We build welding robots and sell them through line integrators to car-body plants.
We need a floor-standing six-axis robot arm, delivered complete with its stand, spot-welding gun and supply lines.

1. Volume is 3,000 a year.
2. It carries 210 kg, gun included, with the load's centre up to 400 mm in front of the tool flange and 150 mm off its axis.
3. It reaches 2,655 mm from the upright turning axis to the wrist centre, in every direction round the stand, without a dead sector.
4. The three main axes reach at least 90 degrees/s, the next two 120 and the flange 200.
5. The wrist bends at least 110 degrees each way. Without supply lines it is at most 300 mm wide along its bend axis, to enter door openings.
6. The tool flange follows ISO 9409-1-125-6-M10.
7. The gun presses with 5 kN on 16 mm caps to ISO 5821, opens 90 mm and welds 150 mm in from a sheet's edge. No weld current may pass through the arm.
8. Guns are exchanged by hand, without disturbing the joint at the flange.
9. The arm's mounting face stands 300 mm above a concrete floor, on a foot at most 1 m across. Everything together weighs at most 1,750 kg.
10. The plant supplies 400 V servo power from a separate cabinet, 500 V weld power at 1 kHz, and water at 6 bar. All lines must follow the full turn.
11. It works three shifts among spatter and dust. Every axis holds its load when power fails.
12. A full-speed hit on an end stop must leave the main structure sound. Repair is on site, with the arm standing.
13. The price is in the middle of the market. Cost matters, but a stopped line costs our customers more.
14. We machine and assemble ourselves. Foundries, forges, moulders, sheet-metal and welding shops, gear cutters, heat treaters, spring makers, platers, painters, gasket cutters and cable and electronics assemblers are within reach.

---

**What the load asks of each joint**

The load weighs 210 × 9.81 = 2,060 N. I number the joints J1 to J6 from the floor. With the flange 215 mm from the wrist centre, the load's centre lies √(615² + 150²) = 633 mm from it. J4 and J5 must then hold 2,060 × 0.633 = 1,304 N m. They are rated at 1,360, which leaves 56 for the wrist's own tilting parts. J6 needs 2,060 × 0.15 = 309 N m of its 735.

At J1 gravity does nothing, but inertia does. The load at 3.27 m has 210 × 3.27² = 2,250 kg m². Reaching 120 degrees/s in 0.7 s takes 6,700 N m for the load alone. The drive peaks at 11,000, and the rest moves the arm.

**Links that make 2,655 mm**

The shoulder lies 312 mm ahead of J1 and 670 above the base. The lower arm is 1,075 long, and the wrist centre lies 1,280 ahead of the elbow and 225 above it. Leaning 76 degrees forward, they reach 312 + 1,075 sin 76° + √(1,280² + 225²) = 2,655 mm.

A parallel link could keep the elbow's motor at the shoulder, but it limits how far the arm folds. I put the J3 motor and reducer at the elbow. One lower arm stands to the left, so that the elbow can swing past it. A fork would support both sides but block that way. The price is twist when J1 accelerates, so the arm is a closed box of ductile iron with 11 mm walls. Its outer pocket has walls and a floor, which keep the box closed.

**Helping the shoulder**

With the arm fully forward and the forearm level, the load alone puts 2,060 × 2.94 = 6,050 N m on J2, above the reducer's 5,400. A counterweight at 0.6 m would need about a tonne. A gas cylinder is compact but loses pressure. I choose three nested steel springs in a swinging can, 57 N/mm together. At full lean they pull 28 kN on a lever of 214 mm, which gives 6.0 kN m.

With the arm upright the pull passes within 10 mm of J2 and gives almost nothing. Poses near this one set J2's limit. J2 holds its rated 5,400 N m with the load 300 mm off the flange. At this brief's limit it holds 5,400 + 2,060 × 0.118 = 5,640.

**More than one turn, with the cables inside**

Lines outside the base would wrap round it, so J1 is hollow. Its motor stands 150 mm off the axis and drives a 102-tooth gear through 18 teeth, then a 35:1 reducer. A pipe of 90 mm bore keeps the cables out of the grease. They hang into the stand in two loops of 1,430 and 1,500 mm, so 185 degrees is at most 129 degrees a metre.

A fixed stop would leave a dead sector. Here a striker on the turret pushes a sliding dog, which meets its pad at 186 degrees. The striker is mild enough to bend at 112 to 130 kN, and it comes off sideways after two screws.

**Three drives through one forearm**

Motors in the wrist would be simple, but three of 8.5 kg moved 1.24 m forward cost J3 310 N m and make the wrist wide. They sit behind the gear case above the elbow instead. Gears of 30 and 60 teeth drive nested shafts of 50, 34 and 20 mm. The J4 reducer is at the forearm's front, so the tube stands still and can carry clamps.

In the wrist, one mitre pair drives J5. J6 goes through a mitre pair, three spur gears and a second pair. Shims set every mitre mesh. Over its outermost faces the wrist is 153 + 116 = 269 mm wide.

J1 to J3 share one 30 N m motor, and the wrist axes one of 11 N m. At 80% efficiency, J2 gives 30 × 225 × 0.8 = 5,400 N m and J3 30 × 217 × 0.8 = 5,200. With the forearm level and the load hanging below the wrist, J3 holds an estimated 4,100. Swung out to the brief's limit, the load adds 2,060 × 0.633 = 1,300, which makes 5,400. The reducers' paired bearings carry the joints. At J5, two thin ball bearings steady the far cheek.

**Castings, and what they ask**

At 3,000 a year, patterns and core boxes pay. Die-casting tools for pieces this large would not, and they cannot form the closed hollows. Base, turret, arm, elbow and wrist are sand cast in iron. The forearm is A356, because iron with the same walls would weigh 2.7 times as much. Many faces that slide from the mould have 1.5 or 3 degrees of draft, and most machined faces have 4 mm of stock. The balancer's left bracket is bolted to the turret, so that a cutter can reach the shoulder seat.

Spur gears are hobbed from 16MnCr5 and case-hardened. Sheet covers and cable brackets are laser-cut, and some are folded. The stand is a welded 610 mm column on a 900 mm foot, and its top is milled after welding. At an estimated tilting moment of 22.5 kN m, the most loaded of eight anchors on 800 mm pulls 4 × 22.5 / (8 × 0.8) = 14 kN.

Motors, reducers, bearings, mitre gears, transformer, gun actuator and tool changer are bought.

**Keeping weld force and current in the gun**

The transformer's case could tie the electrodes together, but then it would carry the weld force. Two aluminium cheeks join the drive's block to the fixed arm's holder, and flexible copper links bring the current. The fixed arm is a 70 × 40 copper bar. At 6 kN it sees 6,000 × 219 / 32,700 = 40 MPa, and about 54 inside its bend.

Laminate plates, collars and ceramic pins part the live holder from the cheeks. A second barrier of the same kind lies at the tool flange. The hand-locked changer sits beyond it, so changing guns leaves the flange joint alone.

**Lines along the arm**

The leads of six motors and their encoders come up through J1. Those for the elbow run under a cover on the lower arm. Weld power, water and the gun's cables come up through J1 too, and go on in their own conduit outside, where they can be replaced. A sprung slide above the elbow takes in the slack at the wrist. The rear panel draws 300 mm out of the base with its plugs and ties.

**Building and servicing**

The order is stand, base, cable pipe, J1 reducer, turret, lower arm, preloaded balancer, elbow. The forearm is filled with its shafts upright on a bench, then bolted on. The wrist is also built on a bench. Gun, lines and panel follow, then grease and zeroing on witness holes. Some doweled pairs, such as elbow and forearm, are reamed together, so a spare half must be reamed on fitting.

**Check against the brief**

The changes called for below aren't in the model yet: it still has the 225:1 and 217:1 reducers, J1's straight dog and the conduit's old path round the wrist, and lacks J5's padded stop and buffers long enough for a crash.

- *1, volume:* the processes suit it; capacity is to be tested.
- *2, load:* J6 meets it. J4 and J5 have only 56 N m left for the wrist's own tilting parts, which is to be tested. J2 and J3 miss it in their worst poses, with 5,640 N m against 5,400 and 5,400 against 5,200. At 210 kg the load's centre must stay within 515 mm of the wrist centre, which is 300 mm off the flange on its axis. J2 and J3 then have almost nothing to spare. Before release, both need 250:1 reducers rated at 6,000 N m, which may be larger and heavier: the motor then gives 30 × 250 × 0.8 = 6,000 N m and 4,000 × 6 / 250 = 96 degrees/s. That leaves J2 6% on estimated weights, so the arm must be weighed first, and the reducers' seats in turret, arm and elbow checked.
- *3, reach:* met, 2,655 mm and ±185 degrees.
- *4, speed:* met: 120, 105, 110, 140, 140 and 220 degrees/s, with no motor above 4,000 rpm. J2 and J3 drop to 96 with their new reducers, still above 90.
- *5, wrist:* the bare wrist meets it, with 269 mm and ±125 degrees, which drop to ±115 with J5's padded stop: at 125 the tilting housing clears the neck by only about 4 mm. With its supply lines the wrist misses the upward bend: at 63 degrees the gear cover runs into a wear ring of the conduit, whose path round the wrist has to be worked out before release. Near full bend, J6 must turn the conduit's plate beside the forearm. The gun's lines also narrow J4 and J6 from their ±360, by an amount to be worked out along with that path.
- *6, flange:* met, with six M10 holes and a 10 mm dowel on 125 mm, round an 80 mm pilot.
- *7, gun:* met for size, with 100 mm opening and 184 mm to the fixed arm. The drive gives 6 kN at peak but 4.5 continuously, so its heating at 5 kN is to be tested. Insulation resistance is to be tested.
- *8, exchange:* met, though the gun's power, water and signal lines are unplugged and untied too.
- *9, stand and mass:* met for the stand, 300 mm and 900 mm. The mass budget is 1,441 kg; the pieces as sized come to an estimated 1,560 with cables, of 1,750 allowed. The new reducers and buffers come on top, so the mass stays open until all is weighed.
- *10, supplies:* met at the rear panel. J1 twists the water hoses by 185 / 1.5 = 123 degrees a metre, and they bear 165; cable life is to be tested. The hoses' pressure rating has yet to be specified for 6 bar.
- *11, duty and brakes:* every axis has a spring brake; holding, and sealing against dust, are to be tested. The balancer springs are the weak spot. Their wire sees a nominal 790 MPa at full stroke, so they are shot-peened and preset, and need a fatigue test.
- *12, end stops:* missed. At J1 the striker spares the castings but slips off the dog, or folds, before the arm has stopped. J2 and J3 miss it too: their stops, with rubber pads of 18 and 25 mm, hold peak drive torque, not a full-speed crash. J4 to J6 have no hard stops and rely on the controller. Before release, J1 to J3 need longer buffers beyond their working range that absorb a full-speed hit against the drives' peak torque, and J5, which can't turn right round, needs a padded stop just past 115 degrees that doesn't crush the neck's 10 mm wall; all are to be crash-tested. J1's dog must then run on an arc, because the straight one loses the striker 12 degrees past its pad: the load alone brings ½ × 2,250 × 2.09² = 4,900 J, and at the striker's 112 kN, 262 mm off the axis, it stops in 4,900 / (29,300 − 11,000) = 0.27 rad, or 15 degrees. The striker, J2's pads and J3's stops are screwed on, for repair on site; the new buffers must also come off with the arm standing.
- *13, price:* not costed; that needs quotes for the castings and bought parts.
- *14, shops:* met; no piece needs a process outside those listed.

design.py (build123d, millimetres) builds the pieces and their assembly, and ends with product, the parts list, where each made piece names the folder of its shop programs. Its other words: bodies: what moves as one, the first standing still; joins: how the copies of a body hold; joints: a tree, each at 0 in the pose drawn; stops: copies that meet at the end of a range; loops: pins that close a linkage; couples: gears, screws, belts and cables; followers: pushed along until they touch; springs: their two ends; cables: drawn only; order: each copy with the way it comes from, and how far; show: about six seconds of the product at work; stands: false if it is held, hung or bolted down; mounted: what a wall, door or bench holds; pushed: stays until it is moved on; yearly: how many are made in a year; spec: the ratings, loads, sizes and flows of such a product; drives: what moves each axis; tools: tool points with their payload; harnesses: wires and cables with their ends, holds and runs, cut to length; tolerances: datums, sizes and fits that matter, by piece. Part 1 of 5:

FILE: design.py
"""Six-axis spot-welding robot, 210 kg payload and 2655 mm reach, on its riser, with dress pack and gun.

Every link is built in its own frame: X forward, Y to the robot's left, Z up, the origin on its axis.
"""
import math
from collections import defaultdict
from contextlib import contextmanager
from functools import cache, partial
from typing import NamedTuple

from build123d import *


# ---------------------------------------------------------------- axes and pose
J2_X, J2_Z = 312, 670
ARM_LENGTH = 1075
ELBOW_RISE = 225
FOREARM_LENGTH = 1280
FLANGE_X = 215
RISER_HEIGHT = 300
LEAN, TILT = 42, 90
J2 = (J2_X, J2_Z)
J3 = (0, ARM_LENGTH)
J4 = (0, ELBOW_RISE)

# ---------------------------------------------------------------- shop standards
STOCK = 4  # machining allowance on castings
DRAFT = 1.5
LEAD_IN = 0.5
EDGE_BREAK = 0.5  # on the cut edges that a hand meets
CLAMP_D = 6.8  # holes by which a casting is screwed to the machine table
RUN_IN = 0.3  # a cut begins this far outside its face
SNUG = 0.01  # off the diameter of a bearing's housing, M7
EASY = 0.03  # on the diameter of a housing into which a bearing slides, G7
SHIM = 0.5  # the middle of the range from which a shim is picked at assembly
PITCH = {3: 0.5, 4: 0.7, 5: 0.8, 6: 1, 8: 1.25, 10: 1.5, 12: 1.75, 16: 2, 20: 2.5, 30: 2}
CLEAR = {3: 3.4, 4: 4.5, 5: 5.5, 6: 6.6, 8: 9, 10: 11, 12: 13.5, 16: 17.5, 20: 24}
HEAD = {3: 5.5, 4: 7, 5: 8.5, 6: 10, 8: 13, 10: 16, 12: 18, 16: 24, 20: 30}  # ISO 4762
SOCKET = {3: 2.5, 4: 3, 5: 4, 6: 5, 8: 6, 10: 8, 12: 10, 16: 14, 20: 17}
WASHERS = {8: (8.4, 15, 1.6), 10: (10.5, 20, 2)}  # ISO 7092 and ISO 7089
KEYS = {5: (5, 3), 6: (6, 3.5), 10: (8, 5)}  # DIN 6885: width: height, depth in the shaft
PRESSURE = math.radians(20)  # of gear teeth and splines
CORD, GLAND_DEPTH, GLAND_WIDTH = 3.1, 2.4, 4.2  # O-rings of the G series (JIS B 2401) and, over 145, the GS series; squeezed 23 %
CUT = Mode.SUBTRACT
CENTRE = [(0, 0)]


# ---------------------------------------------------------------- sketches and features
def spot(axis, h, u=0, v=0):
    """The point at h along an axis; u and v are its other two coordinates, in the order x, y, z."""
    return Vector(*{"X": (h, u, v), "Y": (u, h, v), "Z": (u, v, h)}[axis[-1]])


def way(name):
    return spot(name, -1 if name[0] == "-" else 1)


def polar(radius, degrees, centre=(0, 0)):
    return (centre[0] + radius * math.cos(math.radians(degrees)), centre[1] + radius * math.sin(math.radians(degrees)))


def circle_of(count, pcd, centre=(0, 0), first=None):
    """A bolt circle; it straddles the first axis unless its first angle is given."""
    first = 180 / count if first is None else first
    return [polar(pcd / 2, first + 360 * k / count, centre) for k in range(count)]


def arcs_of(middles, count, step, pcd, centre=(0, 0)):
    """Groups of bolts on one circle."""
    return [polar(pcd / 2, middle + step * (k - (count - 1) / 2), centre) for middle in middles for k in range(count)]


def grid(us, vs):
    return [(u, v) for u in us for v in vs]


def box(u0, u1, v0, v1, radius=0):
    return [(u0, v0, radius), (u1, v0, radius), (u1, v1, radius), (u0, v1, radius)]


def outline(corners, place):
    """A sketch through corners (u, v) or (u, v, radius); place gives each its point in space."""
    points = [place(*corner[:2]) for corner in corners]
    turns = []
    for k, corner in enumerate(corners):
        here, radius = points[k], corner[2] if len(corner) > 2 else 0
        if not radius:
            turns.append([here])
            continue
        back, on = (points[k - 1] - here).normalized(), (points[(k + 1) % len(points)] - here).normalized()
        half = math.acos(back.dot(on)) / 2
        crown = here + (back + on).normalized() * (radius / math.sin(half) - radius)
        turns.append([here + back * (radius / math.tan(half)), crown, here + on * (radius / math.tan(half))])
    edges = []
    for turn, following in zip(turns, turns[1:] + turns[:1]):
        if len(turn) == 3:
            edges.append(Edge.make_three_point_arc(*turn))
        if (following[0] - turn[-1]).length > 1e-6:
            edges.append(Edge.make_line(turn[-1], following[0]))
    return Face(Wire(edges))


def sketch(corners, axis, h):
    return outline(corners, lambda u, v: spot(axis, h, u, v))


def slab(corners, axis, start, end, edge=0, mode=Mode.ADD):
    """Extrudes a sketch along an axis; edge rounds both rims."""
    face, along = sketch(corners, axis, start), spot(axis, end - start)
    if edge:
        solid = Solid.extrude(face, along)
        levels = solid.edges().group_by(getattr(Axis, axis))
        add(solid.fillet(edge, levels[0] + levels[-1]), mode=mode)
    else:
        extrude(face, along.length, dir=along.normalized(), mode=mode)


def drafted(corners, axis, start, end, edge=0, mode=Mode.ADD):
    """Extrudes a sketch with foundry draft; edge rounds the far rim."""
    face, along = sketch(corners, axis, start), spot(axis, end - start)
    solid = Solid.extrude_taper(face if face.normal_at().dot(along) > 0 else -face, along, DRAFT)
    if edge:
        solid = solid.fillet(edge, solid.edges().group_by(Axis((0, 0, 0), along))[-1])
    add(solid, mode=mode)


def spin(profile, axis="Z", centre=(0, 0), mode=Mode.ADD):
    """Revolves a half section, (radius, height) or (radius, height, fillet), about an axis."""
    section = outline(profile, lambda r, h: spot(axis, h, centre[0] - r, centre[1]))
    revolve(section, Axis(spot(axis, 0, *centre), spot(axis, 1)), mode=mode)


def disc(d, start, end, axis="Z", centre=(0, 0), bore=0, mode=Mode.ADD):
    spin([(bore / 2, start), (d / 2, start), (d / 2, end), (bore / 2, end)], axis, centre, mode)


def boss(d, start, end, axis, centre, edge=3):
    """A cast boss, d across at its face."""
    foot = d / 2 + abs(end - start) * math.tan(math.radians(2 * DRAFT))
    spin([(0, start), (foot, start), (d / 2, end, edge), (0, end)], axis, centre)


class Cut(NamedTuple):
    """A machined feature. The tool comes from the side named, enters at start and stops at end.

    face: a flat, d across or (width, height)     seat: a bore that fits, with a lead-in     room: a clearance bore
    drill, tap, ream: holes                       sink: a counterbore or spot face           slot: (width, height, corner)
    spigot: a flat, d across, round a pilot whose diameter stands under cored     flange: the same round a wall, without a lead-in
    back: the far face of a flange, d across, turned away from start to end as far in as the diameter under cored
    """
    kind: str
    name: str
    side: str
    spots: list
    start: float
    end: float
    d: float | tuple
    cored: float = 0  # the opening that is there already


def zero_mark(side, at, h):
    """One of two witness marks that line up across a joint at its zero, where the encoder's count is set."""
    return Cut("drill", "zero mark", side, [at], h, h - way(side).dot(spot(side, 3)), 4)


def cutter(cut):
    """What one feature takes away, with its mouth on the origin and its depth along -Z."""
    depth = abs(cut.end - cut.start)
    if isinstance(cut.d, tuple):
        w, h, corner = (*cut.d, 0)[:3]
        return Solid.extrude(sketch(box(-w / 2, w / 2, -h / 2, h / 2, corner), "Z", RUN_IN), (0, 0, -depth - RUN_IN))
    if cut.kind == "spigot":
        r = cut.cored / 2
        ring = [(r - LEAD_IN - RUN_IN, RUN_IN), (cut.d / 2, RUN_IN), (cut.d / 2, -depth), (r, -depth), (r, -LEAD_IN)]
        return Solid.revolve(sketch(ring, "Y", 0), 360, Axis.Z)
    if cut.kind == "flange":
        return Solid.revolve(sketch(box(cut.cored / 2, cut.d / 2, -depth, RUN_IN), "Y", 0), 360, Axis.Z)
    if cut.kind == "back":
        return Solid.revolve(sketch(box(cut.cored / 2, cut.d / 2 + RUN_IN, -depth - RUN_IN, 0), "Y", 0), 360, Axis.Z)
    r = cut.d / 2
    wall = [(r, RUN_IN), (r, -depth), (0, -depth)]
    if cut.kind == "seat":
        wall = [(r + LEAD_IN + RUN_IN, RUN_IN), (r, -LEAD_IN), *wall[1:]]
    elif cut.kind == "tap":
        pilot, deep = pilot_hole(cut)
        wall = [(r, RUN_IN), (r, -depth), (pilot / 2, -depth), (pilot / 2, -deep), (0, -deep)]
    return Solid.revolve(sketch([(0, RUN_IN), *wall], "Y", 0), 360, Axis.Z)


def pilot_hole(cut):
    """Diameter and depth of the drilled hole under a thread or a reamed hole."""
    depth = abs(cut.end - cut.start)
    if cut.kind == "ream":
        return round(cut.d - 0.2, 1), depth
    return round(cut.d - PITCH[cut.d] + 0.01, 1), depth + 3 * PITCH[cut.d]


def facing(side, h, u=0, v=0):
    """A place whose Z looks toward the side named."""
    return Location(Plane(spot(side, h, u, v), x_dir=spot(side, 0, 1, 0), z_dir=way(side)))


def machine(cuts):
    """Flats first, then bores, then holes."""
    for kinds in (("face", "back", "flange", "slot", "room"), ("seat", "spigot", "sink"), ("drill", "tap", "ream")):
        if tools := [facing(cut.side, cut.start, *at) * cutter(cut) for cut in cuts if cut.kind in kinds for at in cut.spots]:
            add(tools, mode=CUT)


def threads(cuts):
    return [{"male": False, "d": cut.d, "pitch": PITCH[cut.d], "from": spot(cut.side, cut.start, *at), "to": spot(cut.side, cut.end, *at)}
            for cut in cuts if cut.kind == "tap" for at in cut.spots]


class Round(NamedTuple):
    """A turned piece along Z. From start, each step is (diameter, the height at which it ends), and a cone adds its last diameter; a bore of 0 is solid."""
    start: float
    outside: list
    inside: list = []

    @property
    def end(self):
        return self.outside[-1][1]


def contour(start, steps, sign):
    """The corners (radius, height) of an outside (+1) or a bore (-1), with a lead-in on every edge that stands out."""
    corners, beyond = [], -sign * math.inf
    sizes = [(beyond, beyond), *((d, cone[0] if cone else d) for d, _, *cone in steps), (beyond, beyond)]
    for k, (_, end, *_) in enumerate(steps):
        (_, before), (low, high), (after, _) = sizes[k:k + 3]
        first, last = (d > 0 and sign * (d - other) > 4 * LEAD_IN for d, other in ((low, before), (high, after)))
        lean = LEAD_IN * (high - low) / 2 / (end - start)
        corners += [(low / 2 - sign * LEAD_IN, start), (low / 2 + lean, start + LEAD_IN)] if first else [(low / 2, start)]
        corners += [(high / 2 - lean, end - LEAD_IN), (high / 2 - sign * LEAD_IN, end)] if last else [(high / 2, end)]
        start = end
    return corners


def turn(piece, axis="Z"):
    spin(contour(piece.start, piece.outside, 1) + contour(piece.start, piece.inside or [(0, piece.end)], -1)[::-1], axis)


class Teeth(NamedTuple):
    """Involute spur teeth of 20 degrees; one tooth points along +X."""
    module: float
    count: int
    start: float
    end: float
    backlash: float = 0.12

    @property
    def tip(self):
        return self.module * (self.count + 2)

    def half_tooth(self, r):
        """Degrees from a tooth's middle to its flank, at this radius."""
        pitch = self.module * self.count / 2
        roll = math.acos(min(pitch * math.cos(PRESSURE) / r, 1))
        return math.degrees((math.pi * self.module / 2 - self.backlash) / (2 * pitch) + math.tan(PRESSURE) - PRESSURE - math.tan(roll) + roll)


def hob(teeth):
    pitch = teeth.module * teeth.count / 2
    base, root, tip = pitch * math.cos(PRESSURE), pitch - 1.25 * teeth.module, teeth.tip / 2 + 0.4

    def flank(r, middle, side):
        return Vector(*polar(r, middle + side * (180 / teeth.count - teeth.half_tooth(r))), teeth.start)

    low, gaps = max(base, root), []
    for k in range(teeth.count):
        middle = 360 * (k + 0.5) / teeth.count
        edges = [Edge.make_line(flank(r, middle, -1), flank(r, middle, 1)) for r in (root, tip)]
        for side in (-1, 1):
            edges.append(Edge.make_three_point_arc(*(flank(r, middle, side) for r in (low, 0.55 * low + 0.45 * tip, tip))))
            if low > root:
                edges.append(Edge.make_line(flank(root, middle, side), flank(low, middle, side)))
        gaps.append(Face(Wire(edges)))
    extrude(gaps, teeth.end - teeth.start, dir=(0, 0, 1), mode=CUT)


class Keyway(NamedTuple):
    """A DIN 6885 keyway toward +X in a bore along Z."""
    bore: float
    width: int
    start: float
    end: float

    @property
    def top(self):
        height, sunk = KEYS[self.width]
        return round(self.bore / 2 + height - sunk + 0.3, 1)


def broach(keyway):
    slab(box(0, keyway.top, -keyway.width / 2, keyway.width / 2), "Z", keyway.start, keyway.end, mode=CUT)


class Socket(NamedTuple):
    """The inner spline, in a bore along Z, that takes a shaft's teeth."""
    teeth: Teeth
    start: float
    end: float

    @property
    def bore(self):
        return self.teeth.module * (self.teeth.count - 1.8)

    @property
    def corners(self):
        full, low, high = self.teeth._replace(backlash=0), self.bore / 2 - 0.1, self.teeth.tip / 2 + 0.2
        radii = [low + (high - low) * k / 3 for k in range(4)]
        return [polar(r, 360 * k / full.count - side * full.half_tooth(r)) for k in range(full.count) for side in (1, -1) for r in radii[::side]]


def broach_spline(inner):
    slab(inner.corners, "Z", inner.start, inner.end, mode=CUT)


def keyseat(shaft, width, length, middle):
    return Cut("slot", "keyseat", "+X", [(0, middle)], shaft / 2 + 0.5, shaft / 2 - KEYS[width][1], (width, length + 0.2, width / 2))


class Folded(NamedTuple):
    """A strip bent about Y. path: the corners (x, z) of its middle plane; holes: (leg, distance from the leg's first corner, y, d)."""
    thickness: float
    width: float
    path: list
    holes: list = []
    cuts: list = []

    @property
    def radius(self):
        return 1.5 * self.thickness


def fold(strip):
    points = [Vector(x, 0, z) for x, z in strip.path]
    runs = [(b - a).normalized() for a, b in zip(points, points[1:])]
    normals = [Vector(-run.Z, 0, run.X) for run in runs]
    sides = []
    for side in (1, -1):
        corners = []
        for k, point in enumerate(points):
            before, after = normals[max(k - 1, 0)], normals[min(k, len(runs) - 1)]
            corner = point + (before + after) * (side * strip.thickness / 2 / (1 + before.dot(after)))
            bent = 0 < k < len(runs)
            outer = bent and side * before.dot(runs[k]) < 0
            corners.append((corner.X, corner.Z, bent * strip.radius + outer * strip.thickness))
        sides += corners[::side]
    slab(sides, "Y", -strip.width / 2, strip.width / 2)
    for leg, along, y, d in strip.holes:
        mouth = points[leg] + runs[leg] * along + Vector(0, y, 0) - normals[leg] * strip.thickness
        add(Solid.make_cylinder(d / 2, 2 * strip.thickness, Plane(mouth, z_dir=normals[leg])), mode=CUT)


# ---------------------------------------------------------------- faces where the links meet
# J1, heights above the base face
J1_SEAT_Z, J1_CASE_Z, J1_MOTOR_Z = 222, 280, 438
J1_CARRIER_D, J1_SPIGOT_D = 320, 360
J1_CARRIER_BOLTS = circle_of(12, 270)
J1_CASE_BOLTS = [polar(211, a) for a in (50, 70, 90, 110, 130, 150, 190, 210, 230, 310, 330)]
J1_MOTOR, J1_HEADS_Z = (0, -150), 309
# J2 and J3, distances to the left of the robot's middle plane
J2_MOTOR_Y, J2_CASE_Y, J2_RIM_Y, J2_OUTPUT_Y, J2_HEADS_Y = -35, 95, 125, 170, 210
J2_CARRIER_D, J2_SPIGOT_D = 280, 318
J2_CASE_PCD, J2_OUTPUT_PCD = 346, 236
J3_MOTOR_Y, J3_CASE_Y, J3_OUTPUT_Y, J3_HEADS_Y = 75, 165, 232, 262
J3_CARRIER_D, J3_SPIGOT_D = 252, 274
J3_CASE_PCD, J3_OUTPUT_PCD = 303, 224
J2_OUTPUT_BOLTS = arcs_of((5, 125, 245), 10, 11, J2_OUTPUT_PCD)
J3_OUTPUT_BOLTS = arcs_of((30, 150, 270), 10, 11, J3_OUTPUT_PCD)
# forearm and wrist, distances ahead of J3
WRIST_MOTOR_X, FOREARM_X, J4_CASE_X, J4_OUTPUT_X = 137, 255, 938, 1010
GEAR_CASE_D, J4_SPIGOT_D, J4_CARRIER_D = 250, 210, 184
FOREARM_PCD, J4_CASE_PCD = 278, 242
FOREARM_DOWELS = circle_of(2, FOREARM_PCD)  # they carry J4's torque
J4_OUTPUT_BOLTS = arcs_of((90, 270), 7, 16, 160)
WRIST_MOTORS = {"J4": 218, "J5": 132, "J6": 48}  # degrees round the forearm's axis
WRIST_CENTRES = 90
J5_OUTPUT_Y, J5_CASE_Y, GEAR_COVER_Y = -56, -100, 86
J5_CARRIER_D, J5_SPIGOT_D = 140, 182
J5_CASE_BOLTS, J5_OUTPUT_BOLTS = circle_of(12, 203), arcs_of((0,), 12, 26, 116)  # the gap keeps clear of the neck's bore
J6_CASE_X, J6_SPIGOT_D = 155, 150
J6_CASE_BOLTS = arcs_of((45, 135, 225, 315), 2, 18, 190)
IDLER_X, CROSS_X = 54, 108
# balancer
TRUNNION, BALANCER_Y, CRANK = (-290, 685), 200, 215
PIN_D, PIN_PCD = 40, 66
MAIN_PILOT, MAIN_PCD, WRIST_PILOT, WRIST_PCD = 114, 200, 80, 130


def shifted(spots, centre):
    return [(u + centre[0], v + centre[1]) for u, v in spots]


# ---------------------------------------------------------------- base
BASE_FRONT, BASE_REAR, BASE_HALF, BASE_TOP, BASE_WALL, FOOT = 331, -440, 305, 180, 14, 35
ANCHORS = grid((-272, 272), (-215, 215)) + grid((-210, 210), (-268, 268))
PANEL_SCREWS = grid((-229, 229), (25, 100, 170)) + grid((-80, 80), (184,))
PIPE_Z, PIPE_SCREWS = 206, circle_of(4, 122)
PANEL_FACE, SILL_X, SILL_Z = BASE_REAR + 2, -370, 16  # a floor shuts the wiring compartment where it overhangs
BASE_DOWELS, DOWEL_LENGTH, DOWEL_IN = [(285, 270), (-285, -270)], 40, 18  # each dowel is driven home in a blind hole
STOP_Z, DOG_Y = BASE_TOP + 2, 269
DOG_SCREWS, DOG_DOWELS = grid((-110, 110), (DOG_Y + 12,)), grid((-110, 110), (DOG_Y - 12,))
J1_GREASE_WAY, J1_OUTLET, J1_OUTLET_Y, J1_MARK = (0, -135), [(0, 205)], -235, (305, 0)
BASE_TIE_X, BASE_TIE_Z = -220, 146
MARK_POST_Z = 205
BASE_ROOF = BASE_TOP - BASE_WALL
HAUNCH_ANGLE, HAUNCH_HALF = 48, 40
HAUNCH = [(204, BASE_TOP), (290, BASE_TOP), (290, 0), (276, 0), (246, 126, 80)]  # one leads the neck's load into each corner wall
BASE_CLAMPS = grid((-280, 285), (-130, 130)) + grid((-110, 110), (-262,))
EARTH, EARTH_Z = (-160, 0), 156  # a boss under the roof, faced and left bare
BASE_CUTS = [
    Cut("face", "sole", "-Z", [(-55, 0)], -STOCK, 0, (800, 630)),
    Cut("room", "earth face", "-Z", [EARTH], EARTH_Z - STOCK, EARTH_Z, 36),
    Cut("tap", "earth screw", "-Z", [EARTH], EARTH_Z, EARTH_Z + 14, 8),
    Cut("face", "neck", "+Z", CENTRE, 230 + STOCK, 230, 480, 300),
    Cut("seat", "carrier seat", "+Z", CENTRE, 230, J1_SEAT_Z, J1_CARRIER_D, 84),
    Cut("room", "pipe seat", "+Z", CENTRE, J1_SEAT_Z, PIPE_Z, 138, 84),
    Cut("seat", "pipe bore", "+Z", CENTRE, PIPE_Z, PIPE_Z - 18, 100, 88),
    Cut("face", "stop pad", "+Z", [(0, 277)], BASE_TOP + 8, STOP_Z, (270, 70)),
    Cut("tap", "carrier bolts", "+Z", J1_CARRIER_BOLTS, J1_SEAT_Z, J1_SEAT_Z - 32, 16),
    Cut("tap", "pipe screws", "+Z", PIPE_SCREWS, PIPE_Z, PIPE_Z - 14, 6),
    Cut("tap", "stop screws", "+Z", DOG_SCREWS, STOP_Z, STOP_Z - 26, 12),
    Cut("ream", "stop dowels", "+Z", DOG_DOWELS, STOP_Z, STOP_Z + DOWEL_IN - DOWEL_LENGTH, 16),
    Cut("ream", "locating dowels", "-Z", BASE_DOWELS, 0, DOWEL_LENGTH - DOWEL_IN + 0.3, 16),
    Cut("drill", "J1 grease outlet", "-Y", J1_OUTLET, J1_OUTLET_Y - 1, J1_GREASE_WAY[1] + 6, 10.3),
    Cut("drill", "J1 grease way", "+Z", [J1_GREASE_WAY], J1_SEAT_Z, J1_OUTLET[0][1], 8),
    Cut("tap", "J1 grease plug", "-Y", J1_OUTLET, J1_OUTLET_Y - 1, J1_OUTLET_Y + 16, 12),
    zero_mark("+Z", J1_MARK, MARK_POST_Z),
    Cut("room", "anchor spot faces", "+Z", ANCHORS, FOOT + 2, FOOT, 40),
    Cut("drill", "anchor holes", "+Z", ANCHORS, FOOT, -1, CLEAR[20]),
    Cut("tap", "equipment holes", "+Z", BASE_CLAMPS, BASE_TOP, BASE_ROOF - 3, 8),
    Cut("tap", "panel screws", "-X", PANEL_SCREWS, PANEL_FACE, PANEL_FACE + 16, 6),
    Cut("tap", "fork pocket holes", "+Y", grid((-128, 128), (70, 135)), BASE_HALF, BASE_HALF - 26, 12),
    Cut("tap", "fork pocket holes", "-Y", grid((-128, 128), (70, 135)), -BASE_HALF, 26 - BASE_HALF, 12),
]


def base_plan(inset, rear):
    """The cross-shaped box of the base, with a pocket for the anchor bolts at each corner."""
    front, side, arm, flank = BASE_FRONT - 2 - inset, BASE_HALF - 2 - inset, 180 - inset, 160 - inset
    outer, box_front, box_side = 24 - inset, -305 - inset, 248 - 2.2 * inset
    half = [(front, arm, outer), (215 - inset / 2, arm, 30), (flank, 225 - inset / 2, 30), (flank, side, outer), (-flank, side, outer),
            (-flank, 225 - inset / 2, 30), (inset / 2 - 215, arm, 30), (box_front, arm, 12), (box_front, box_side, outer), (rear, box_side, 8)]
    return half + [(x, -y, r) for x, y, r in half[::-1]]


@cache
def base_body():
    with BuildPart() as base:
        drafted(base_plan(0, BASE_REAR + 20), "Z", -STOCK, BASE_TOP, edge=2)
        drafted(box(-335, BASE_FRONT, -BASE_HALF, BASE_HALF, 30), "Z", -STOCK, FOOT + 2, edge=4)
        drafted(box(BASE_REAR - 18, -345, -252, 252, 10), "Z", -STOCK, 198, edge=3)
        spin([(0, 170), (243, 170), (236, 196, 20), (234, 230 + STOCK), (154, 230 + STOCK), (152, J1_SEAT_Z + STOCK), (0, J1_SEAT_Z + STOCK)])
        drafted(box(-127, 127, 243, 295, 6), "Z", BASE_TOP - 5, BASE_TOP + 6)
        drafted(box(282, 322, -24, 24, 6), "Z", BASE_TOP - 5, MARK_POST_Z, edge=2)  # the post under the pointer, and its rib
        drafted(box(225, 290, -9, 9), "Z", BASE_TOP - 5, MARK_POST_Z - 8, edge=2)
        slab(box(BASE_REAR - 20, PANEL_FACE, -260, 260), "Z", -10, 210, mode=CUT)
    return base.part


@cache
def base_core():
    with BuildPart() as haunch:
        slab(HAUNCH, "Y", -HAUNCH_HALF, HAUNCH_HALF, edge=5)
    with BuildPart() as core:
        drafted(base_plan(BASE_WALL, BASE_REAR - 40), "Z", -STOCK, BASE_ROOF, edge=3)
        spin([(0, 160), (112, 160), (100, 184, 12), (47, 184, 8), (44, 260), (0, 260)])
        spin([(0, EARTH_Z - STOCK), (15, EARTH_Z - STOCK, 3), (16, 170), (0, 170)], "Z", EARTH, CUT)
        for side in (1, -1):
            slab(box(side * 88, side * 160, 238, 300, 10), "Z", BASE_ROOF - 24, BASE_TOP, mode=CUT)  # under the stop's screws and dowels
        add([Rot(Z=end + side * HAUNCH_ANGLE) * haunch.part for end in (0, 180) for side in (1, -1)], mode=CUT)
        slab(box(BASE_REAR - 50, SILL_X, -260, 260), "Z", -10, SILL_Z, mode=CUT)
    return core.part


def make_base():
    with BuildPart() as base:
        add(base_body())
        add(base_core(), mode=CUT)
        machine(BASE_CUTS)
    return base.part


# ---------------------------------------------------------------- turret
DISC_R, DISC_TOP, DECK_Z, DECK_SIDE, RIM_R = 270, 311, 376, 410, 234
DECK_FRONT, DECK_REAR, DISC_Z = 129, -217, J1_CASE_Z - STOCK
STRIKER_HALF, STRIKER_SEAT_Y, STRIKER_BOSS_Y, STRIKER_TOP = 20, -247, -282, 356
STRIKER_SCREWS, POINTER_SCREWS = grid((0,), (298, 336)), grid((242,), (-12, 12))
RIM_HOLES = circle_of(24, 434, J2, 0)
DISC_CLAMPS = [(-231, 108), (-231, -108), (231, -108), (-250, -40)]
EAR_CLAMPS = grid((-225, -170), (480, 560, 640)) + grid((-170, -110, 70), (780,))
EAR_IN, EAR_OUT = 50, -2  # the faces of the right trunnion ear
BRACKET_BOLTS = grid((-185, -115, -45, 25, 95), (318,))
BRACKET_DOWELS = grid((-150, 60), (318,))
STOP_R, STOP_Y, BUFFER_HOLE = 275, 72, 16
J2_STOPS = (-41, 114)  # the faces that carry the rubber pads, degrees round J2
BUFFER_SCREWS = [polar(BUFFER_HOLE, angle + behind, polar(STOP_R, angle, J2)) for angle, behind in zip(J2_STOPS, (-90, 90))]
DOME_Z, SEAL_Z, TIE_POST = 382, 362, (-112, -42)
TURRET_TIE_SCREWS = shifted(grid((0,), (-12, 12)), TIE_POST)
TAIL_SCREWS, J1_GREASE, J1_VENT = grid((115, 175), (356,)), (105, -75), [(-70, 95)]
J2_OUTLET, DRUM_Y = [(J2_X, J2_Z - 118)], -24  # grease enters each reducer on one side and leaves on the other
TURRET_CUTS = [
    Cut("room", "reducer face", "-Z", CENTRE, DISC_Z, J1_CASE_Z, 456, 352),
    Cut("seat", "J1 spigot bore", "-Z", CENTRE, J1_CASE_Z, 326, J1_SPIGOT_D, 350),
    Cut("seat", "lip seal seat", "-Z", CENTRE, SEAL_Z, SEAL_Z + 12, 125, 96),
    Cut("room", "pipe bore", "-Z", CENTRE, SEAL_Z + 12, DOME_Z + 2, 106, 98),
    Cut("tap", "pointer screws", "-Z", POINTER_SCREWS, DISC_Z, DISC_Z + 16, 6),
    Cut("face", "bracket pad", "+Z", [(-44, 356)], DECK_Z + STOCK, DECK_Z, (360, 124)),
    Cut("slot", "gate", "+Z", [(85, DECK_SIDE + 14.5)], DECK_Z, 342, (80, 21, 10)),
    Cut("sink", "left case bolt seats", "+Z", J1_CASE_BOLTS[:6], DISC_TOP + 5, J1_HEADS_Z, 21),
    Cut("room", "J1 motor face", "+Z", [J1_MOTOR], J1_MOTOR_Z + STOCK, J1_MOTOR_Z, 246, 78),
    Cut("seat", "J1 motor pilot", "+Z", [J1_MOTOR], J1_MOTOR_Z, J1_MOTOR_Z - 8, MAIN_PILOT, 76),
    Cut("tap", "J1 motor bolts", "+Z", circle_of(4, MAIN_PCD, J1_MOTOR), J1_MOTOR_Z, J1_MOTOR_Z - 36, 12),
    Cut("sink", "right case bolt seats", "+Z", J1_CASE_BOLTS[6:], DISC_TOP + 1, J1_HEADS_Z, 21),
    Cut("drill", "case bolts", "+Z", J1_CASE_BOLTS, J1_HEADS_Z, J1_CASE_Z - 1, CLEAR[12]),
    Cut("tap", "bracket bolts", "+Z", BRACKET_BOLTS, DECK_Z, DECK_Z - 26, 16),
    Cut("ream", "bracket dowels", "+Z", BRACKET_DOWELS, DECK_Z, DECK_Z - 15, 10),
    Cut("room", "tie post seat", "+Z", [TIE_POST], DOME_Z + 6, DOME_Z + 2, 58),
    Cut("drill", "clamping holes", "+Z", DISC_CLAMPS, DISC_TOP, DISC_Z - 1, CLAMP_D),
    Cut("drill", "clamping holes", "+Y", EAR_CLAMPS, 40, 10, CLAMP_D),
    Cut("tap", "J1 grease inlet", "+Z", [J1_GREASE], DOME_Z, SEAL_Z - 5, 10),
    Cut("tap", "J1 vent", "+Z", J1_VENT, DOME_Z, SEAL_Z - 5, 8),
    Cut("tap", "tie post screws", "+Z", TURRET_TIE_SCREWS, DOME_Z + 2, DOME_Z - 12, 8),
    Cut("room", "case recess", "+Y", [J2], J2_RIM_Y, J2_CASE_Y + STOCK, 374, 366),
    Cut("room", "case face", "+Y", [J2], J2_CASE_Y + STOCK, J2_CASE_Y, 372, 310),
    Cut("seat", "J2 spigot bore", "+Y", [J2], J2_CASE_Y, 54, J2_SPIGOT_D, 308),
    Cut("tap", "J2 case bolts", "+Y", circle_of(24, J2_CASE_PCD, J2), J2_CASE_Y, J2_CASE_Y - 24, 12),
    Cut("tap", "holes for a movable stop", "+Y", RIM_HOLES, J2_RIM_Y, 88, 12),
    Cut("room", "ear, inner face", "+Y", [TRUNNION], EAR_IN + STOCK, EAR_IN, 116),
    Cut("tap", "left transport holes", "+Y", grid((-200, -175, -150, 60, 85, 110), (356,)), DECK_SIDE + 4, DECK_SIDE - 16, 12),
    Cut("room", "J2 motor face", "-Y", [J2], J2_MOTOR_Y - STOCK, J2_MOTOR_Y, 252, 102),
    Cut("seat", "J2 motor pilot", "-Y", [J2], J2_MOTOR_Y, 2, MAIN_PILOT, 102),
    Cut("tap", "J2 motor bolts", "-Y", circle_of(4, MAIN_PCD, J2), J2_MOTOR_Y, J2_MOTOR_Y + 20, 12),
    Cut("tap", "J2 grease outlet", "-Y", J2_OUTLET, DRUM_Y, 3, 8),
    zero_mark("+Y", (J2_X, J2_Z - 198), J2_RIM_Y),
    Cut("room", "ear, outer face", "-Y", [TRUNNION], EAR_OUT - STOCK, EAR_OUT, 116),
    Cut("seat", "trunnion bore", "-Y", [TRUNNION], EAR_OUT, EAR_IN + 1, PIN_D),
    Cut("tap", "trunnion screws", "-Y", circle_of(4, PIN_PCD, TRUNNION), EAR_OUT, EAR_OUT + 18, 8),
    Cut("slot", "striker seat", "-Y", [(0, (DISC_Z + STRIKER_TOP) / 2)], STRIKER_BOSS_Y, STRIKER_SEAT_Y, (2 * STRIKER_HALF + 0.1, 104, 10)),
    Cut("tap", "striker screws", "-Y", STRIKER_SCREWS, STRIKER_SEAT_Y, STRIKER_SEAT_Y + 24, 12),
    Cut("tap", "buffer screws", "-Y", BUFFER_SCREWS, STOP_Y, STOP_Y + 22, 10),
    Cut("tap", "right transport holes", "-Y", grid((-167.5, -142.5, -117.5, 107.5, 132.5, 157.5), (322,)), -278, -258, 12),
    Cut("tap", "tail screws", "-X", TAIL_SCREWS, DECK_REAR, DECK_REAR + 22, 10),
]


def radial(angle, corners, centre):
    """Corners given along and across a ray from a centre."""
    return [(*polar(across, angle + 90, polar(along, angle, centre)), *rest) for along, across, *rest in corners]


@cache
def turret_casting():
    toe = radial(J2_STOPS[0], [(312, -22, 8), (312, 0, 4), (200, 0)], J2)
    horn = radial(J2_STOPS[1], [(190, 0), (306, 0, 4), (306, 22, 8), (190, 80)], J2)
    with BuildPart() as turret:
        # the disc, with its dome over the centre gear
        spin([(0, J1_CASE_Z - STOCK), (DISC_R, J1_CASE_Z - STOCK), (DISC_R - 1, DISC_TOP, 6), (197, DISC_TOP), (194, 340), (188, 346), (163, 350), (157, 355),
              (153, DOME_Z - 5), (147, DOME_Z), (0, DOME_Z)])
        # the deck that carries the balancer bracket, on its ribs
        slab(box(DECK_REAR, DECK_FRONT, 90, DECK_SIDE, 12), "Z", 340, DECK_Z - 4, edge=4)
        slab(box(DECK_REAR + 5, DECK_FRONT - 5, 298, DECK_SIDE - 5, 8), "Z", 360, DECK_Z + STOCK)
        for x, toe_y in ((-165, 205), (-104, 240), (-36, 258), (36, 258), (104, 240)):
            slab([(110, 300), (toe_y, 300), (toe_y + 12, 322, 20), (380, 344), (110, 344)], "X", x - 9, x + 9)
        for x in (-175, 85):
            slab(box(x - 41, x + 41, 336, 374, 5), "Y", DECK_SIDE - 30, DECK_SIDE + 4)
        for x in (-142.5, 132.5):
            slab(box(x - 42, x + 42, 300, 342, 5), "Y", -278, -180)
        slab([(-40, -185), (-70, -245, 20), (-52, STRIKER_BOSS_Y, 16), (52, STRIKER_BOSS_Y, 16), (70, -245, 20), (40, -185)], "Z", DISC_Z, STRIKER_TOP)  # round the striker
        # the pedestal of the J1 motor
        boss(124, 300, 415, "Z", J1_MOTOR)
        slab(box(-90, 90, J1_MOTOR[1] - 90, J1_MOTOR[1] + 90, 16), "Z", 406, J1_MOTOR_Z + STOCK, edge=3)
        boss(46, 370, DOME_Z + 6, "Z", TIE_POST, edge=0)
        # the shoulder drum on its web, with the stop toe and horn
        spin([(0, DRUM_Y), (147, DRUM_Y), (150, DRUM_Y + 3), (152, -8), (155, -5), (167, -5), (170, -8), (172, DRUM_Y), (198, DRUM_Y, 4), (200, 92), (RIM_R - 3, 94), (RIM_R, 97),
              (RIM_R, J2_RIM_Y - 2), (RIM_R - 2, J2_RIM_Y), (0, J2_RIM_Y)], "Y", J2)
        extrude([sketch(radial(30 + 60 * k, box(144, 180, -6, 6), J2), "Y", DRUM_Y + 4) for k in range(6)], 18, dir=(0, 1, 0))
        drafted(box(J2_X - 92, J2_X + 92, J2_Z - 92, J2_Z + 92, 16), "Y", -20, J2_MOTOR_Y - STOCK)
        slab([(95, 300), (235, 300), (352, 368, 10), (372, 420, 30), *toe, (95, 640)], "Y", 96, 120, edge=4)
        slab([(400, 500), (405, 436), *toe], "Y", STOP_Y, 100)
        slab(horn, "Y", STOP_Y, 120, edge=3)
        slab([(215, 300), (250, 300), (335, 385, 60), (347, 466, 25), (390, 494), (384, 506), (328, 500), (312, 396, 50)], "Y", -20, 104, edge=5)
        slab([(-85, 330), (104, 330), (104, 560), (15, 560), (-20, 470, 40)], "X", 150, 174, edge=5)
        slab([(150, -30, 10), (335, -30, 20), (360, 60, 30), (360, 140, 20), (120, 250), (120, 90)], "Z", 342, 366, edge=4)
        slab([(110, 356), (172, 356), (123, 456), (110, 456)], "X", 244, 266, edge=5)
        # a second wall closes web and ribs to a box, which is cored through it
        slab([(160, 354), (290, 354), (324, 386, 40), (342, 490), (250, 500), (160, 560)], "Y", -15, 9)
        disc(56, -22, 10, "Y", (245, 420), mode=CUT)
        # the right trunnion ear, arched over the cable way
        slab([(150, 835), (-130, 835, 90), (-345, 730, 50), (-345, 645, 50), (-262, 520, 80), (-255, 300), (-140, 300), (-140, 690, 90),
              (60, 720, 70), (150, 560)], "Y", 12, 40, edge=6)
        disc(108, EAR_OUT - STOCK, EAR_IN + STOCK, "Y", TRUNNION)
        slab(box(-60, 30, 765, 805, 6), "Y", 6, 20)
        for at in J1_CASE_BOLTS[:6]:
            disc(25, DISC_TOP + 4, DECK_Z, "Z", at, mode=CUT)  # ways for the socket
        # grease chambers
        spin([(0, 270), (176, 270), (175, 328), (140, 330), (137, SEAL_Z - 3), (134, SEAL_Z), (50, SEAL_Z), (49, 400), (0, 400)], mode=CUT)
        spin([(0, 320), (32, 320), (39, 450), (0, 450)], "Z", J1_MOTOR, CUT)
        spin([(0, -50), (51, -50), (53, 0), (130, 0), (138, 8), (154, 40), (155, J2_CASE_Y + STOCK), (183, J2_CASE_Y + STOCK), (184, 140), (0, 140)], "Y", J2, CUT)
    return turret.part


def make_turret():
    with BuildPart() as turret:
        add(turret_casting())
        machine(TURRET_CUTS)
    return turret.part


# The left trunnion ear is bolted on, so that a cutter reaches the shoulder's seat
LEFT_EAR_IN, LEFT_EAR_OUT, BRACKET_SIDE = 2 * BALANCER_Y - EAR_IN, 2 * BALANCER_Y - EAR_OUT, 392
GUARD_Z = 465
GUARD_SCREWS, BRACKET_HOLES = grid((96,), (GUARD_Z - 27, GUARD_Z + 27)), grid((36, -196), (452, 492))
TURRET_CLAMP = (-97, 611)
TURRET_CLAMP_SCREWS = grid((-110, -62), (540,))
BRACKET_CUTS = [
    Cut("face", "foot", "-Z", [(-44, 352)], DECK_Z - STOCK, DECK_Z, (370, 130)),
    Cut("drill", "foot bolts", "-Z", BRACKET_BOLTS, DECK_Z, DECK_Z + 30, CLEAR[16]),
    Cut("ream", "dowels", "+Z", BRACKET_DOWELS, DECK_Z + 26, DECK_Z - 3, 10),
    Cut("room", "ear, outer face", "+Y", [TRUNNION], LEFT_EAR_OUT + STOCK, LEFT_EAR_OUT, 116),
    Cut("seat", "trunnion bore", "+Y", [TRUNNION], LEFT_EAR_OUT, LEFT_EAR_IN - 5, PIN_D),
    Cut("slot", "guard pad", "+Y", [(96, GUARD_Z)], BRACKET_SIDE + STOCK, BRACKET_SIDE, (44, 96, 10)),
    Cut("slot", "clamp pad", "+Y", [(-86, 540)], BRACKET_SIDE + STOCK, BRACKET_SIDE, (96, 44, 10)),
    Cut("tap", "trunnion screws", "+Y", circle_of(4, PIN_PCD, TRUNNION), LEFT_EAR_OUT, LEFT_EAR_OUT - 18, 8),
    Cut("tap", "pad screws", "+Y", GUARD_SCREWS + TURRET_CLAMP_SCREWS, BRACKET_SIDE, BRACKET_SIDE - 20, 10),
    Cut("tap", "equipment holes", "+Y", BRACKET_HOLES, BRACKET_SIDE, 357, 8),
    Cut("tap", "spare clamp hole", "+Y", [(-176, 542)], BRACKET_SIDE - 2, BRACKET_SIDE - 18, 8),
    Cut("room", "ear, inner face", "-Y", [TRUNNION], LEFT_EAR_IN - STOCK, LEFT_EAR_IN, 116),
]


@cache
def balancer_bracket_casting():
    with BuildPart() as bracket:
        slab([(118, 385), (118, 470, 60), (100, 548, 24), (-80, 600, 120), (-265, 762, 55), (-372, 690, 55), (-219, 530, 60), (-215, 385)], "Y", 360, 387, edge=6)
        slab([(296, DECK_Z - STOCK), (DECK_SIDE, DECK_Z - STOCK), (DECK_SIDE, 386, 5), (386, 420), (361, 420), (350, DECK_Z + 26, 10), (296, DECK_Z + 26, 5)], "X", DECK_REAR, DECK_FRONT)
        disc(104, LEFT_EAR_IN - STOCK, LEFT_EAR_OUT + STOCK, "Y", TRUNNION)
        drafted(box(81, 111, 424, 504, 8), "Y", 380, BRACKET_SIDE + STOCK)
        drafted(box(-126, -46, 527, 553, 6), "Y", 380, BRACKET_SIDE + STOCK)
        drafted(box(-201, -151, 524, 562, 6), "Y", 380, BRACKET_SIDE - 2, edge=2)
        for x in (36, -196):
            drafted(box(x - 13, x + 13, 436, 508, 6), "Y", 380, BRACKET_SIDE, edge=2)
    return bracket.part


def make_balancer_bracket():
    with BuildPart() as bracket:
        add(balancer_bracket_casting())
        machine(BRACKET_CUTS)
    return bracket.part


# ---------------------------------------------------------------- lower arm
ARM_PARTING, ARM_WALL = 248, 11
LOW_HUB_R, TOP_HUB_R = 195, 150
ARM_ROWS = [  # height, back, front, inner side, outer side
    (40, -150, 185, 168, 268), (130, -112, 187, 165, 271), (220, -76, 188, 149, 281), (310, -66, 188, 143, 288),
    (400, -65, 188, 146, 292), (490, -65, 187, 155, 294), (580, -64, 187, 167, 295), (670, -64, 186, 180, 296),
    (760, -68, 184, 194, 297), (850, -82, 178, 210, 298), (940, -112, 166, 224, 299), (1030, -128, 132, 228, 299)]
ARM_PAD_Y = 304
CORE_HOLES, PLUG_SEATS = [(60, 310), (60, 760)], (140, 184)
# The pocket in the outer side is walled and floored, so the box stays closed against the twist that J1 gives it.
POCKET, POCKET_FLOOR = (-18, 131, 260, 378), 270
POCKET_HOLES, FLANK_HOLES, FLANK_Y = grid((11, 109), (285, 336, 364)), grid((120, 140, 160), (184,)), 277
ARM_CLAMPS = [(58, 411), (38, 897)]
ARM_CLAMP_SPAN = 196
ARM_CLAMP_SCREWS = [(x + side * ARM_CLAMP_SPAN / 2, z) for x, z in ARM_CLAMPS for side in (-1, 1)]
SPARE_BOSSES = grid((-40, 158), (661,))
HUB_BOSSES, HUB_BOSS_Y, STRIP_HOLES = [(173, -32), (0, -177)], 280, grid((104,), (768, 792, 816))
COVER_MIDDLE = (61, 535)
COVER_SPAN, ARM_TIES = (-72, 72), (COVER_MIDDLE[1] - 70, COVER_MIDDLE[1] + 70, 850)
COVER_SCREWS, ARM_TIE_SCREWS = (grid([COVER_MIDDLE[0] + x for x in COVER_SPAN], heights) for heights in (ARM_TIES[:2], ARM_TIES[2:]))
FORK = (-CRANK, 0)
FORK_IN, FORK_OUT, FORK_GAP = 146, 262, 52  # the rod eye floats on its pin, 5 clear of each cast cheek
HUB_CLAMPS = grid((-50, 50), (0, ARM_LENGTH))  # for the table screws, and plugged for good
ARM_LUG = (40, 49)  # the faces of the J2 stop lug, degrees round J2
ELBOW_LUG = (246, 281)  # the faces of the J3 stop lug, degrees round J3
LOWER_ARM_CUTS = [
    Cut("room", "J2 hub face", "-Y", CENTRE, 157, 163, 330, 270),
    Cut("seat", "J2 carrier seat", "-Y", CENTRE, 163, J2_OUTPUT_Y, J2_CARRIER_D, 164),
    Cut("room", "J3 hub face", "-Y", [J3], 217, 225, 310, 242),
    Cut("seat", "J3 carrier seat", "-Y", [J3], 225, J3_OUTPUT_Y, J3_CARRIER_D, 164),
    *(cut for at, face in zip(CORE_HOLES, PLUG_SEATS) for cut in (
        Cut("room", "core plug seat", "-Y", [at], face - STOCK, face, 92, 56),
        Cut("seat", "core plug bore", "-Y", [at], face, face + 30, 70, 58))),
    Cut("room", "J2 bolt face", "+Y", CENTRE, J2_HEADS_Y + STOCK, J2_HEADS_Y, 266, 206),
    Cut("room", "J3 bolt face", "+Y", [J3], J3_HEADS_Y + STOCK, J3_HEADS_Y, 250, 178),
    Cut("drill", "J2 bolts", "+Y", J2_OUTPUT_BOLTS, J2_HEADS_Y, J2_OUTPUT_Y - 1, CLEAR[12]),
    Cut("drill", "J3 bolts", "+Y", shifted(J3_OUTPUT_BOLTS, J3), J3_HEADS_Y, J3_OUTPUT_Y - 1, CLEAR[12]),
    Cut("tap", "J2 grease inlet", "+Y", CENTRE, J2_HEADS_Y, J2_OUTPUT_Y, 10),
    Cut("tap", "J3 grease inlet", "+Y", [J3], J3_HEADS_Y, J3_OUTPUT_Y, 10),
    Cut("tap", "J2 hub plugs", "+Y", HUB_CLAMPS[::2], J2_HEADS_Y - 10, J2_OUTPUT_Y, 8),
    Cut("tap", "J3 hub plugs", "+Y", HUB_CLAMPS[1::2], J3_HEADS_Y - 10, J3_OUTPUT_Y, 8),
    Cut("slot", "gate", "+Y", [(0, -LOW_HUB_R - 10)], 270, ARM_PARTING - 2, (80, 21, 10)),
    Cut("room", "fork face", "+Y", [FORK], FORK_OUT + 12, FORK_OUT, 100),
    Cut("room", "outer pin bore, rough", "+Y", [FORK], FORK_OUT, BALANCER_Y + 15, PIN_D - 1),
    Cut("seat", "both pin bores in line", "+Y", [FORK], FORK_OUT, FORK_IN - 1, PIN_D, PIN_D - 1),
    Cut("tap", "pin screws", "+Y", circle_of(4, PIN_PCD, FORK), FORK_OUT, FORK_OUT - 18, 8),
    Cut("room", "boss faces", "+Y", ARM_CLAMP_SCREWS + SPARE_BOSSES + COVER_SCREWS + ARM_TIE_SCREWS, ARM_PAD_Y + STOCK, ARM_PAD_Y, 42),
    Cut("tap", "clamp screws", "+Y", ARM_CLAMP_SCREWS + SPARE_BOSSES, ARM_PAD_Y, ARM_PAD_Y - 28, 12),
    Cut("tap", "cover screws", "+Y", COVER_SCREWS + ARM_TIE_SCREWS, ARM_PAD_Y, ARM_PAD_Y - 26, 8),
    Cut("tap", "hub equipment holes", "+Y", HUB_BOSSES, HUB_BOSS_Y, HUB_BOSS_Y - 16, 8),
    Cut("tap", "equipment holes", "+Y", STRIP_HOLES, ARM_PAD_Y - 2, ARM_PAD_Y - 12, 6),
    Cut("tap", "pocket holes", "+Y", POCKET_HOLES, POCKET_FLOOR, POCKET_FLOOR - 8, 6),
    Cut("tap", "flank holes", "+Y", FLANK_HOLES, FLANK_Y, FLANK_Y - 13, 6),
    Cut("room", "inner fork face", "-Y", [FORK], FORK_IN - STOCK, FORK_IN, 98),
    Cut("room", "inner pin bore, rough", "-Y", [FORK], FORK_IN, BALANCER_Y - 15, PIN_D - 1),
    zero_mark("-Z", (0, 170), 2.5 - LOW_HUB_R),
    zero_mark("+Z", (0, 232), ARM_LENGTH + TOP_HUB_R - 0.5),
]


def arm_section(z, back, front, inner, outer, wall=0):
    """A box section with round corners, drafted both ways from the parting."""
    back, front, inner, outer, corner = back + wall, front - wall, inner + wall, outer - wall, 11 - wall / 2
    below, above = (abs(y - ARM_PARTING) * math.tan(math.radians(2 * DRAFT)) for y in (inner, outer))
    return sketch([(back + below, inner, corner), (front - below, inner, corner), (front, ARM_PARTING),
                   (front - above, outer, corner), (back + above, outer, corner), (back, ARM_PARTING)], "Z", z)

@cache
def lower_arm_body():
    with BuildPart() as arm:
        loft([arm_section(*row) for row in ARM_ROWS])
        spin([(0, 159), (LOW_HUB_R - 3, 159, 5), (LOW_HUB_R, ARM_PARTING, 60), (LOW_HUB_R - 1, 273, 10), (0, 273)], "Y")
        spin([(0, 221), (TOP_HUB_R - 1, 221), (TOP_HUB_R, ARM_PARTING, 60), (TOP_HUB_R - 2, 303, 6), (0, 303)], "Y", J3)
        fork = [(-135, -104), (-CRANK - 47, -32, 40), (-CRANK - 47, 32, 40), (-135, 96)]
        slab(fork, "Y", 165, FORK_OUT + STOCK, edge=3)
        slab([(-168, -82, 8), (-CRANK - 46, -31, 40), (-CRANK - 46, 31, 40), (-168, 76, 8)], "Y", 142, 175, edge=3)
        lug = [(*polar(246, ARM_LUG[0]), 8), (*polar(326, ARM_LUG[0]), 12), (*polar(330, ARM_LUG[1]), 12), (*polar(246, ARM_LUG[1]), 8)]
        drafted(lug, "Y", ARM_PARTING, 74, edge=2)
        buttress = [(168, 124, 8), (256, 208, 12), (196, 280, 20), (168, 286, 8)]  # leaves 54 mm of the lug free: 70 MPa at J2's peak torque
        drafted(buttress, "Y", 230, J2_RIM_Y + 3, edge=3)
        for end in (216, 258):
            drafted([(170, 104), (204, 156, 30), (262, 210, 12), (194, 286, 30), (170, 336)], "Y", ARM_PARTING, end, edge=4)
        back, front = ELBOW_LUG
        drafted([(*polar(r, angle, J3), corner) for r, angle, corner in ((228, front, 5), (178, front, 5), (180, (back + front) / 2, 60), (178, back, 5), (228, back, 5))], "Y", 235, 169, edge=3)
        drafted(box(*POCKET, 14), "Y", ARM_PAD_Y, POCKET_FLOOR, edge=5, mode=CUT)
        drafted(box(-25, 25, -LOW_HUB_R, -180), "Y", ARM_PARTING, ARM_PARTING + 18)  # the gate
        for at in ARM_CLAMP_SCREWS + SPARE_BOSSES:
            boss(34, 270, ARM_PAD_Y + STOCK, "Y", at)
        for at in COVER_SCREWS + ARM_TIE_SCREWS:
            boss(22, 285, ARM_PAD_Y + STOCK, "Y", at)
        drafted(box(161, 180, -36, 170, 8), "Y", 255, HUB_BOSS_Y - 1, edge=3)
        for at in HUB_BOSSES:
            boss(26, 262, HUB_BOSS_Y, "Y", at)
        drafted(box(93, 115, 755, 826, 8), "Y", 290, ARM_PAD_Y - 2, edge=2)
        for at, face in zip(CORE_HOLES, PLUG_SEATS):
            boss(86, face + 26, face - STOCK, "Y", at)
        for at, seat, pilot in (((0, 0), J2_OUTPUT_Y, J2_CARRIER_D), (J3, J3_OUTPUT_Y, J3_CARRIER_D)):
            spin([(0, seat + 6), (80, seat + 6), (84, seat - STOCK), (pilot / 2 - 5, seat - STOCK), (pilot / 2 - 3, seat - 32), (0, seat - 32)], "Y", at, CUT)
    return arm.part


@cache
def lower_arm_core():
    """The hollow of the arm, with the two holes by which it is held in the mould."""
    with BuildPart() as core:
        loft([arm_section(*row, ARM_WALL) for row in ARM_ROWS[1:-1]])
        disc(356, 100, 320, "Y", mode=CUT)
        disc(320, 100, 320, "Y", J3, mode=CUT)
        walls = [limit + side * (ARM_WALL + 3) for limit, side in zip(POCKET, (-1, 1, -1, 1))]
        drafted(box(*walls, 28), "Y", ARM_PAD_Y, POCKET_FLOOR - 15, edge=14, mode=CUT)
        for at in CORE_HOLES:
            spin([(0, 100), (28, 100), (32, 230), (0, 230)], "Y", at)
    return core.part


@cache
def fork_core():
    with BuildPart() as core:
        slab([(-290, -150), (-136, -150), (-168, -50, 120), (-168, 50, 120), (-136, 150), (-290, 150)], "Y", BALANCER_Y - FORK_GAP / 2, BALANCER_Y + FORK_GAP / 2)
    return core.part


@cache
def dish_cores():
    """The recesses in which the two bolt rings lie."""
    cores = []
    for at, r, floor, pilot in (((0, 0), 160, J2_HEADS_Y, J2_CARRIER_D), (J3, 138, J3_HEADS_Y, J3_CARRIER_D)):
        with BuildPart() as core:
            spin([(0, floor), (18, floor), (22, floor - 10), (pilot / 2 - 40, floor - 10), (pilot / 2 - 34, floor + STOCK),
                  (r - 10, floor + STOCK, 3), (r, floor + 38), (r - 2, 330), (0, 330)], "Y", at)
        cores.append(core.part)
    return cores


def make_lower_arm():
    with BuildPart() as arm:
        add(lower_arm_body())
        add([lower_arm_core(), fork_core(), *dish_cores()], mode=CUT)
        machine(LOWER_ARM_CUTS)
    return arm.part


# ---------------------------------------------------------------- elbow housing
RING_R, FOREARM_FLANGE_R, ELBOW_TOP, GEAR_CASE_X, GEAR_WALL_X = 178, 150, 378, 142, 159
MOTOR_SPOTS = [polar(WRIST_CENTRES, angle, J4) for angle in WRIST_MOTORS.values()]
ELBOW_PAD_SCREWS = grid((155.5, 222.5), (-40, 40))
# Two rubber buffers meet the arm's lug 2 degrees past either end of the range: the angle of each one's face, and the way its block runs from there
J3_STOPS, J3_STOP_R, J3_BUFFER = {2: 1, 64: -1}, 203, 25
J3_SCREWS_AT, J3_DOWEL_AT = (27, 69), (48,)  # along a block
J3_STOP_SEATS, J3_STOP_SCREWS, J3_STOP_DOWELS = ([polar(J3_BUFFER + along, angle + 90 * run, polar(J3_STOP_R, angle)) for angle, run in J3_STOPS.items() for along in places]
                                                 for places in ((0,), J3_SCREWS_AT, J3_DOWEL_AT))
OUTLET_X, OUTLET_SCREWS = 166, grid((-130, -70), (0,))
CASE_GREASE, CASE_DRAIN, J3_OUTLET, RING_Y = (58, 205), [(24, 120)], [(0, -108)], 82
ELBOW_TIE_Y, ELBOW_TIE_SCREWS = 146, grid((178, 206), (285,))
RING_CLAMPS = [(-32, -196), (-4, -196), (100, 170), (180, -48)]
CASE_CLAMPS = [(-160, -37), (-30, -45), (-150, 50), (-20, 8)]
ELBOW_CUTS = [
    Cut("face", "reducer face", "+Y", CENTRE, J3_CASE_Y + STOCK, J3_CASE_Y, 2 * RING_R + 4),
    Cut("face", "stop pad", "+Y", [(160, 112)], J3_CASE_Y + STOCK, J3_CASE_Y, (146, 184)),
    Cut("seat", "J3 spigot bore", "+Y", CENTRE, J3_CASE_Y, 130, J3_SPIGOT_D, 264),
    Cut("slot", "tie pad", "+Y", [(192, 285)], ELBOW_TIE_Y + STOCK, ELBOW_TIE_Y, (66, 44, 10)),
    Cut("tap", "J3 case bolts", "+Y", circle_of(16, J3_CASE_PCD), J3_CASE_Y, J3_CASE_Y - 24, 12),
    Cut("tap", "stop screws", "+Y", J3_STOP_SCREWS, J3_CASE_Y, J3_CASE_Y - 24, 12),
    Cut("ream", "stop dowels", "+Y", J3_STOP_DOWELS, J3_CASE_Y, J3_CASE_Y + DOWEL_IN - DOWEL_LENGTH, 16),
    Cut("tap", "holes for a movable stop", "+Y", arcs_of((170,), 21, 15, 340), J3_CASE_Y, J3_CASE_Y - 12, 8),
    Cut("tap", "tie screws", "+Y", ELBOW_TIE_SCREWS, ELBOW_TIE_Y, ELBOW_TIE_Y - 16, 8),
    Cut("room", "J3 motor face", "-Y", CENTRE, J3_MOTOR_Y - STOCK, J3_MOTOR_Y, 244, 102),
    Cut("seat", "J3 motor pilot", "-Y", CENTRE, J3_MOTOR_Y, 110, MAIN_PILOT, 102),
    Cut("tap", "J3 motor bolts", "-Y", circle_of(4, MAIN_PCD), J3_MOTOR_Y, J3_MOTOR_Y + 20, 12),
    Cut("tap", "J3 grease outlet", "-Y", J3_OUTLET, RING_Y, 111, 8),
    zero_mark("+Y", (0, 170), J3_CASE_Y),
    Cut("face", "forearm face", "+X", [J4], FOREARM_X + STOCK, FOREARM_X, 2 * FOREARM_FLANGE_R + 6, 236),
    Cut("room", "O-ring gland", "+X", [J4], FOREARM_X, FOREARM_X - GLAND_DEPTH, GEAR_CASE_D + 4 + 2 * GLAND_WIDTH, 248),
    Cut("seat", "forearm pilot", "+X", [J4], FOREARM_X - GLAND_DEPTH, FOREARM_X - 14, GEAR_CASE_D + 4, 248),
    Cut("room", "bearing boss", "+X", [J4], GEAR_WALL_X + 6, GEAR_WALL_X + 2, 62),
    Cut("seat", "J6 shaft bearing", "+X", [J4], GEAR_WALL_X + 2, GEAR_WALL_X - 8 - SHIM, 35 + EASY),
    Cut("sink", "inner ring relief", "+X", [J4], GEAR_WALL_X - 8 - SHIM, GEAR_WALL_X - 10, 28),
    Cut("tap", "forearm bolts", "+X", circle_of(16, FOREARM_PCD, J4), FOREARM_X, FOREARM_X - 19, 10),
    Cut("ream", "forearm dowels", "+X", shifted(FOREARM_DOWELS, J4), FOREARM_X, FOREARM_X - 12, 10),
    Cut("slot", "outlet box pad", "+X", [(-115, 0)], OUTLET_X + STOCK, OUTLET_X, (140, 50, 10)),
    Cut("tap", "outlet box screws", "+X", OUTLET_SCREWS, OUTLET_X, OUTLET_X - 16, 8),
    Cut("slot", "wrist motor face", "-X", [(-5, 296)], WRIST_MOTOR_X - STOCK, WRIST_MOTOR_X, (276, 138, 10)),
    Cut("slot", "lower motor face", "-X", [(-70, 176)], WRIST_MOTOR_X - STOCK, WRIST_MOTOR_X, (146, 148, 10)),
    Cut("seat", "wrist motor pilots", "-X", MOTOR_SPOTS, WRIST_MOTOR_X, WRIST_MOTOR_X + 8, WRIST_PILOT, 60),
    Cut("room", "pinion ways", "-X", MOTOR_SPOTS, WRIST_MOTOR_X + 8, GEAR_WALL_X + 1, 67, 60),
    Cut("tap", "wrist motor bolts", "-X", [at for centre in MOTOR_SPOTS for at in circle_of(4, WRIST_PCD, centre)], WRIST_MOTOR_X, WRIST_MOTOR_X + 14, 8),  # blind: the gear case behind holds grease
    Cut("tap", "grease inlet", "-X", [CASE_GREASE], GEAR_CASE_X, GEAR_WALL_X + 4, 10),
    Cut("tap", "grease outlet", "-X", CASE_DRAIN, GEAR_CASE_X, GEAR_WALL_X + 4, 8),
    Cut("drill", "clamping holes", "+Y", RING_CLAMPS, J3_CASE_Y, RING_Y, CLAMP_D),
    Cut("drill", "clamping holes", "+X", CASE_CLAMPS, 161, 140, CLAMP_D),
    Cut("tap", "equipment holes", "+Z", ELBOW_PAD_SCREWS, ELBOW_TOP, ELBOW_TOP - 18, 10),
]


def elbow_core():
    """The hollow of the box under the gear case, with a print through its front and its back wall."""
    with BuildPart() as core:
        slab([(116, -14, 10), (116, 160, 10), (-68, 112, 10), (76, -14, 14)], "X", 161, 219, edge=6)
        disc(GEAR_CASE_D + 30, 150, 230, "X", J4, mode=CUT)
        disc(40, 140, 240, "X", (60, 52))
    return core.part
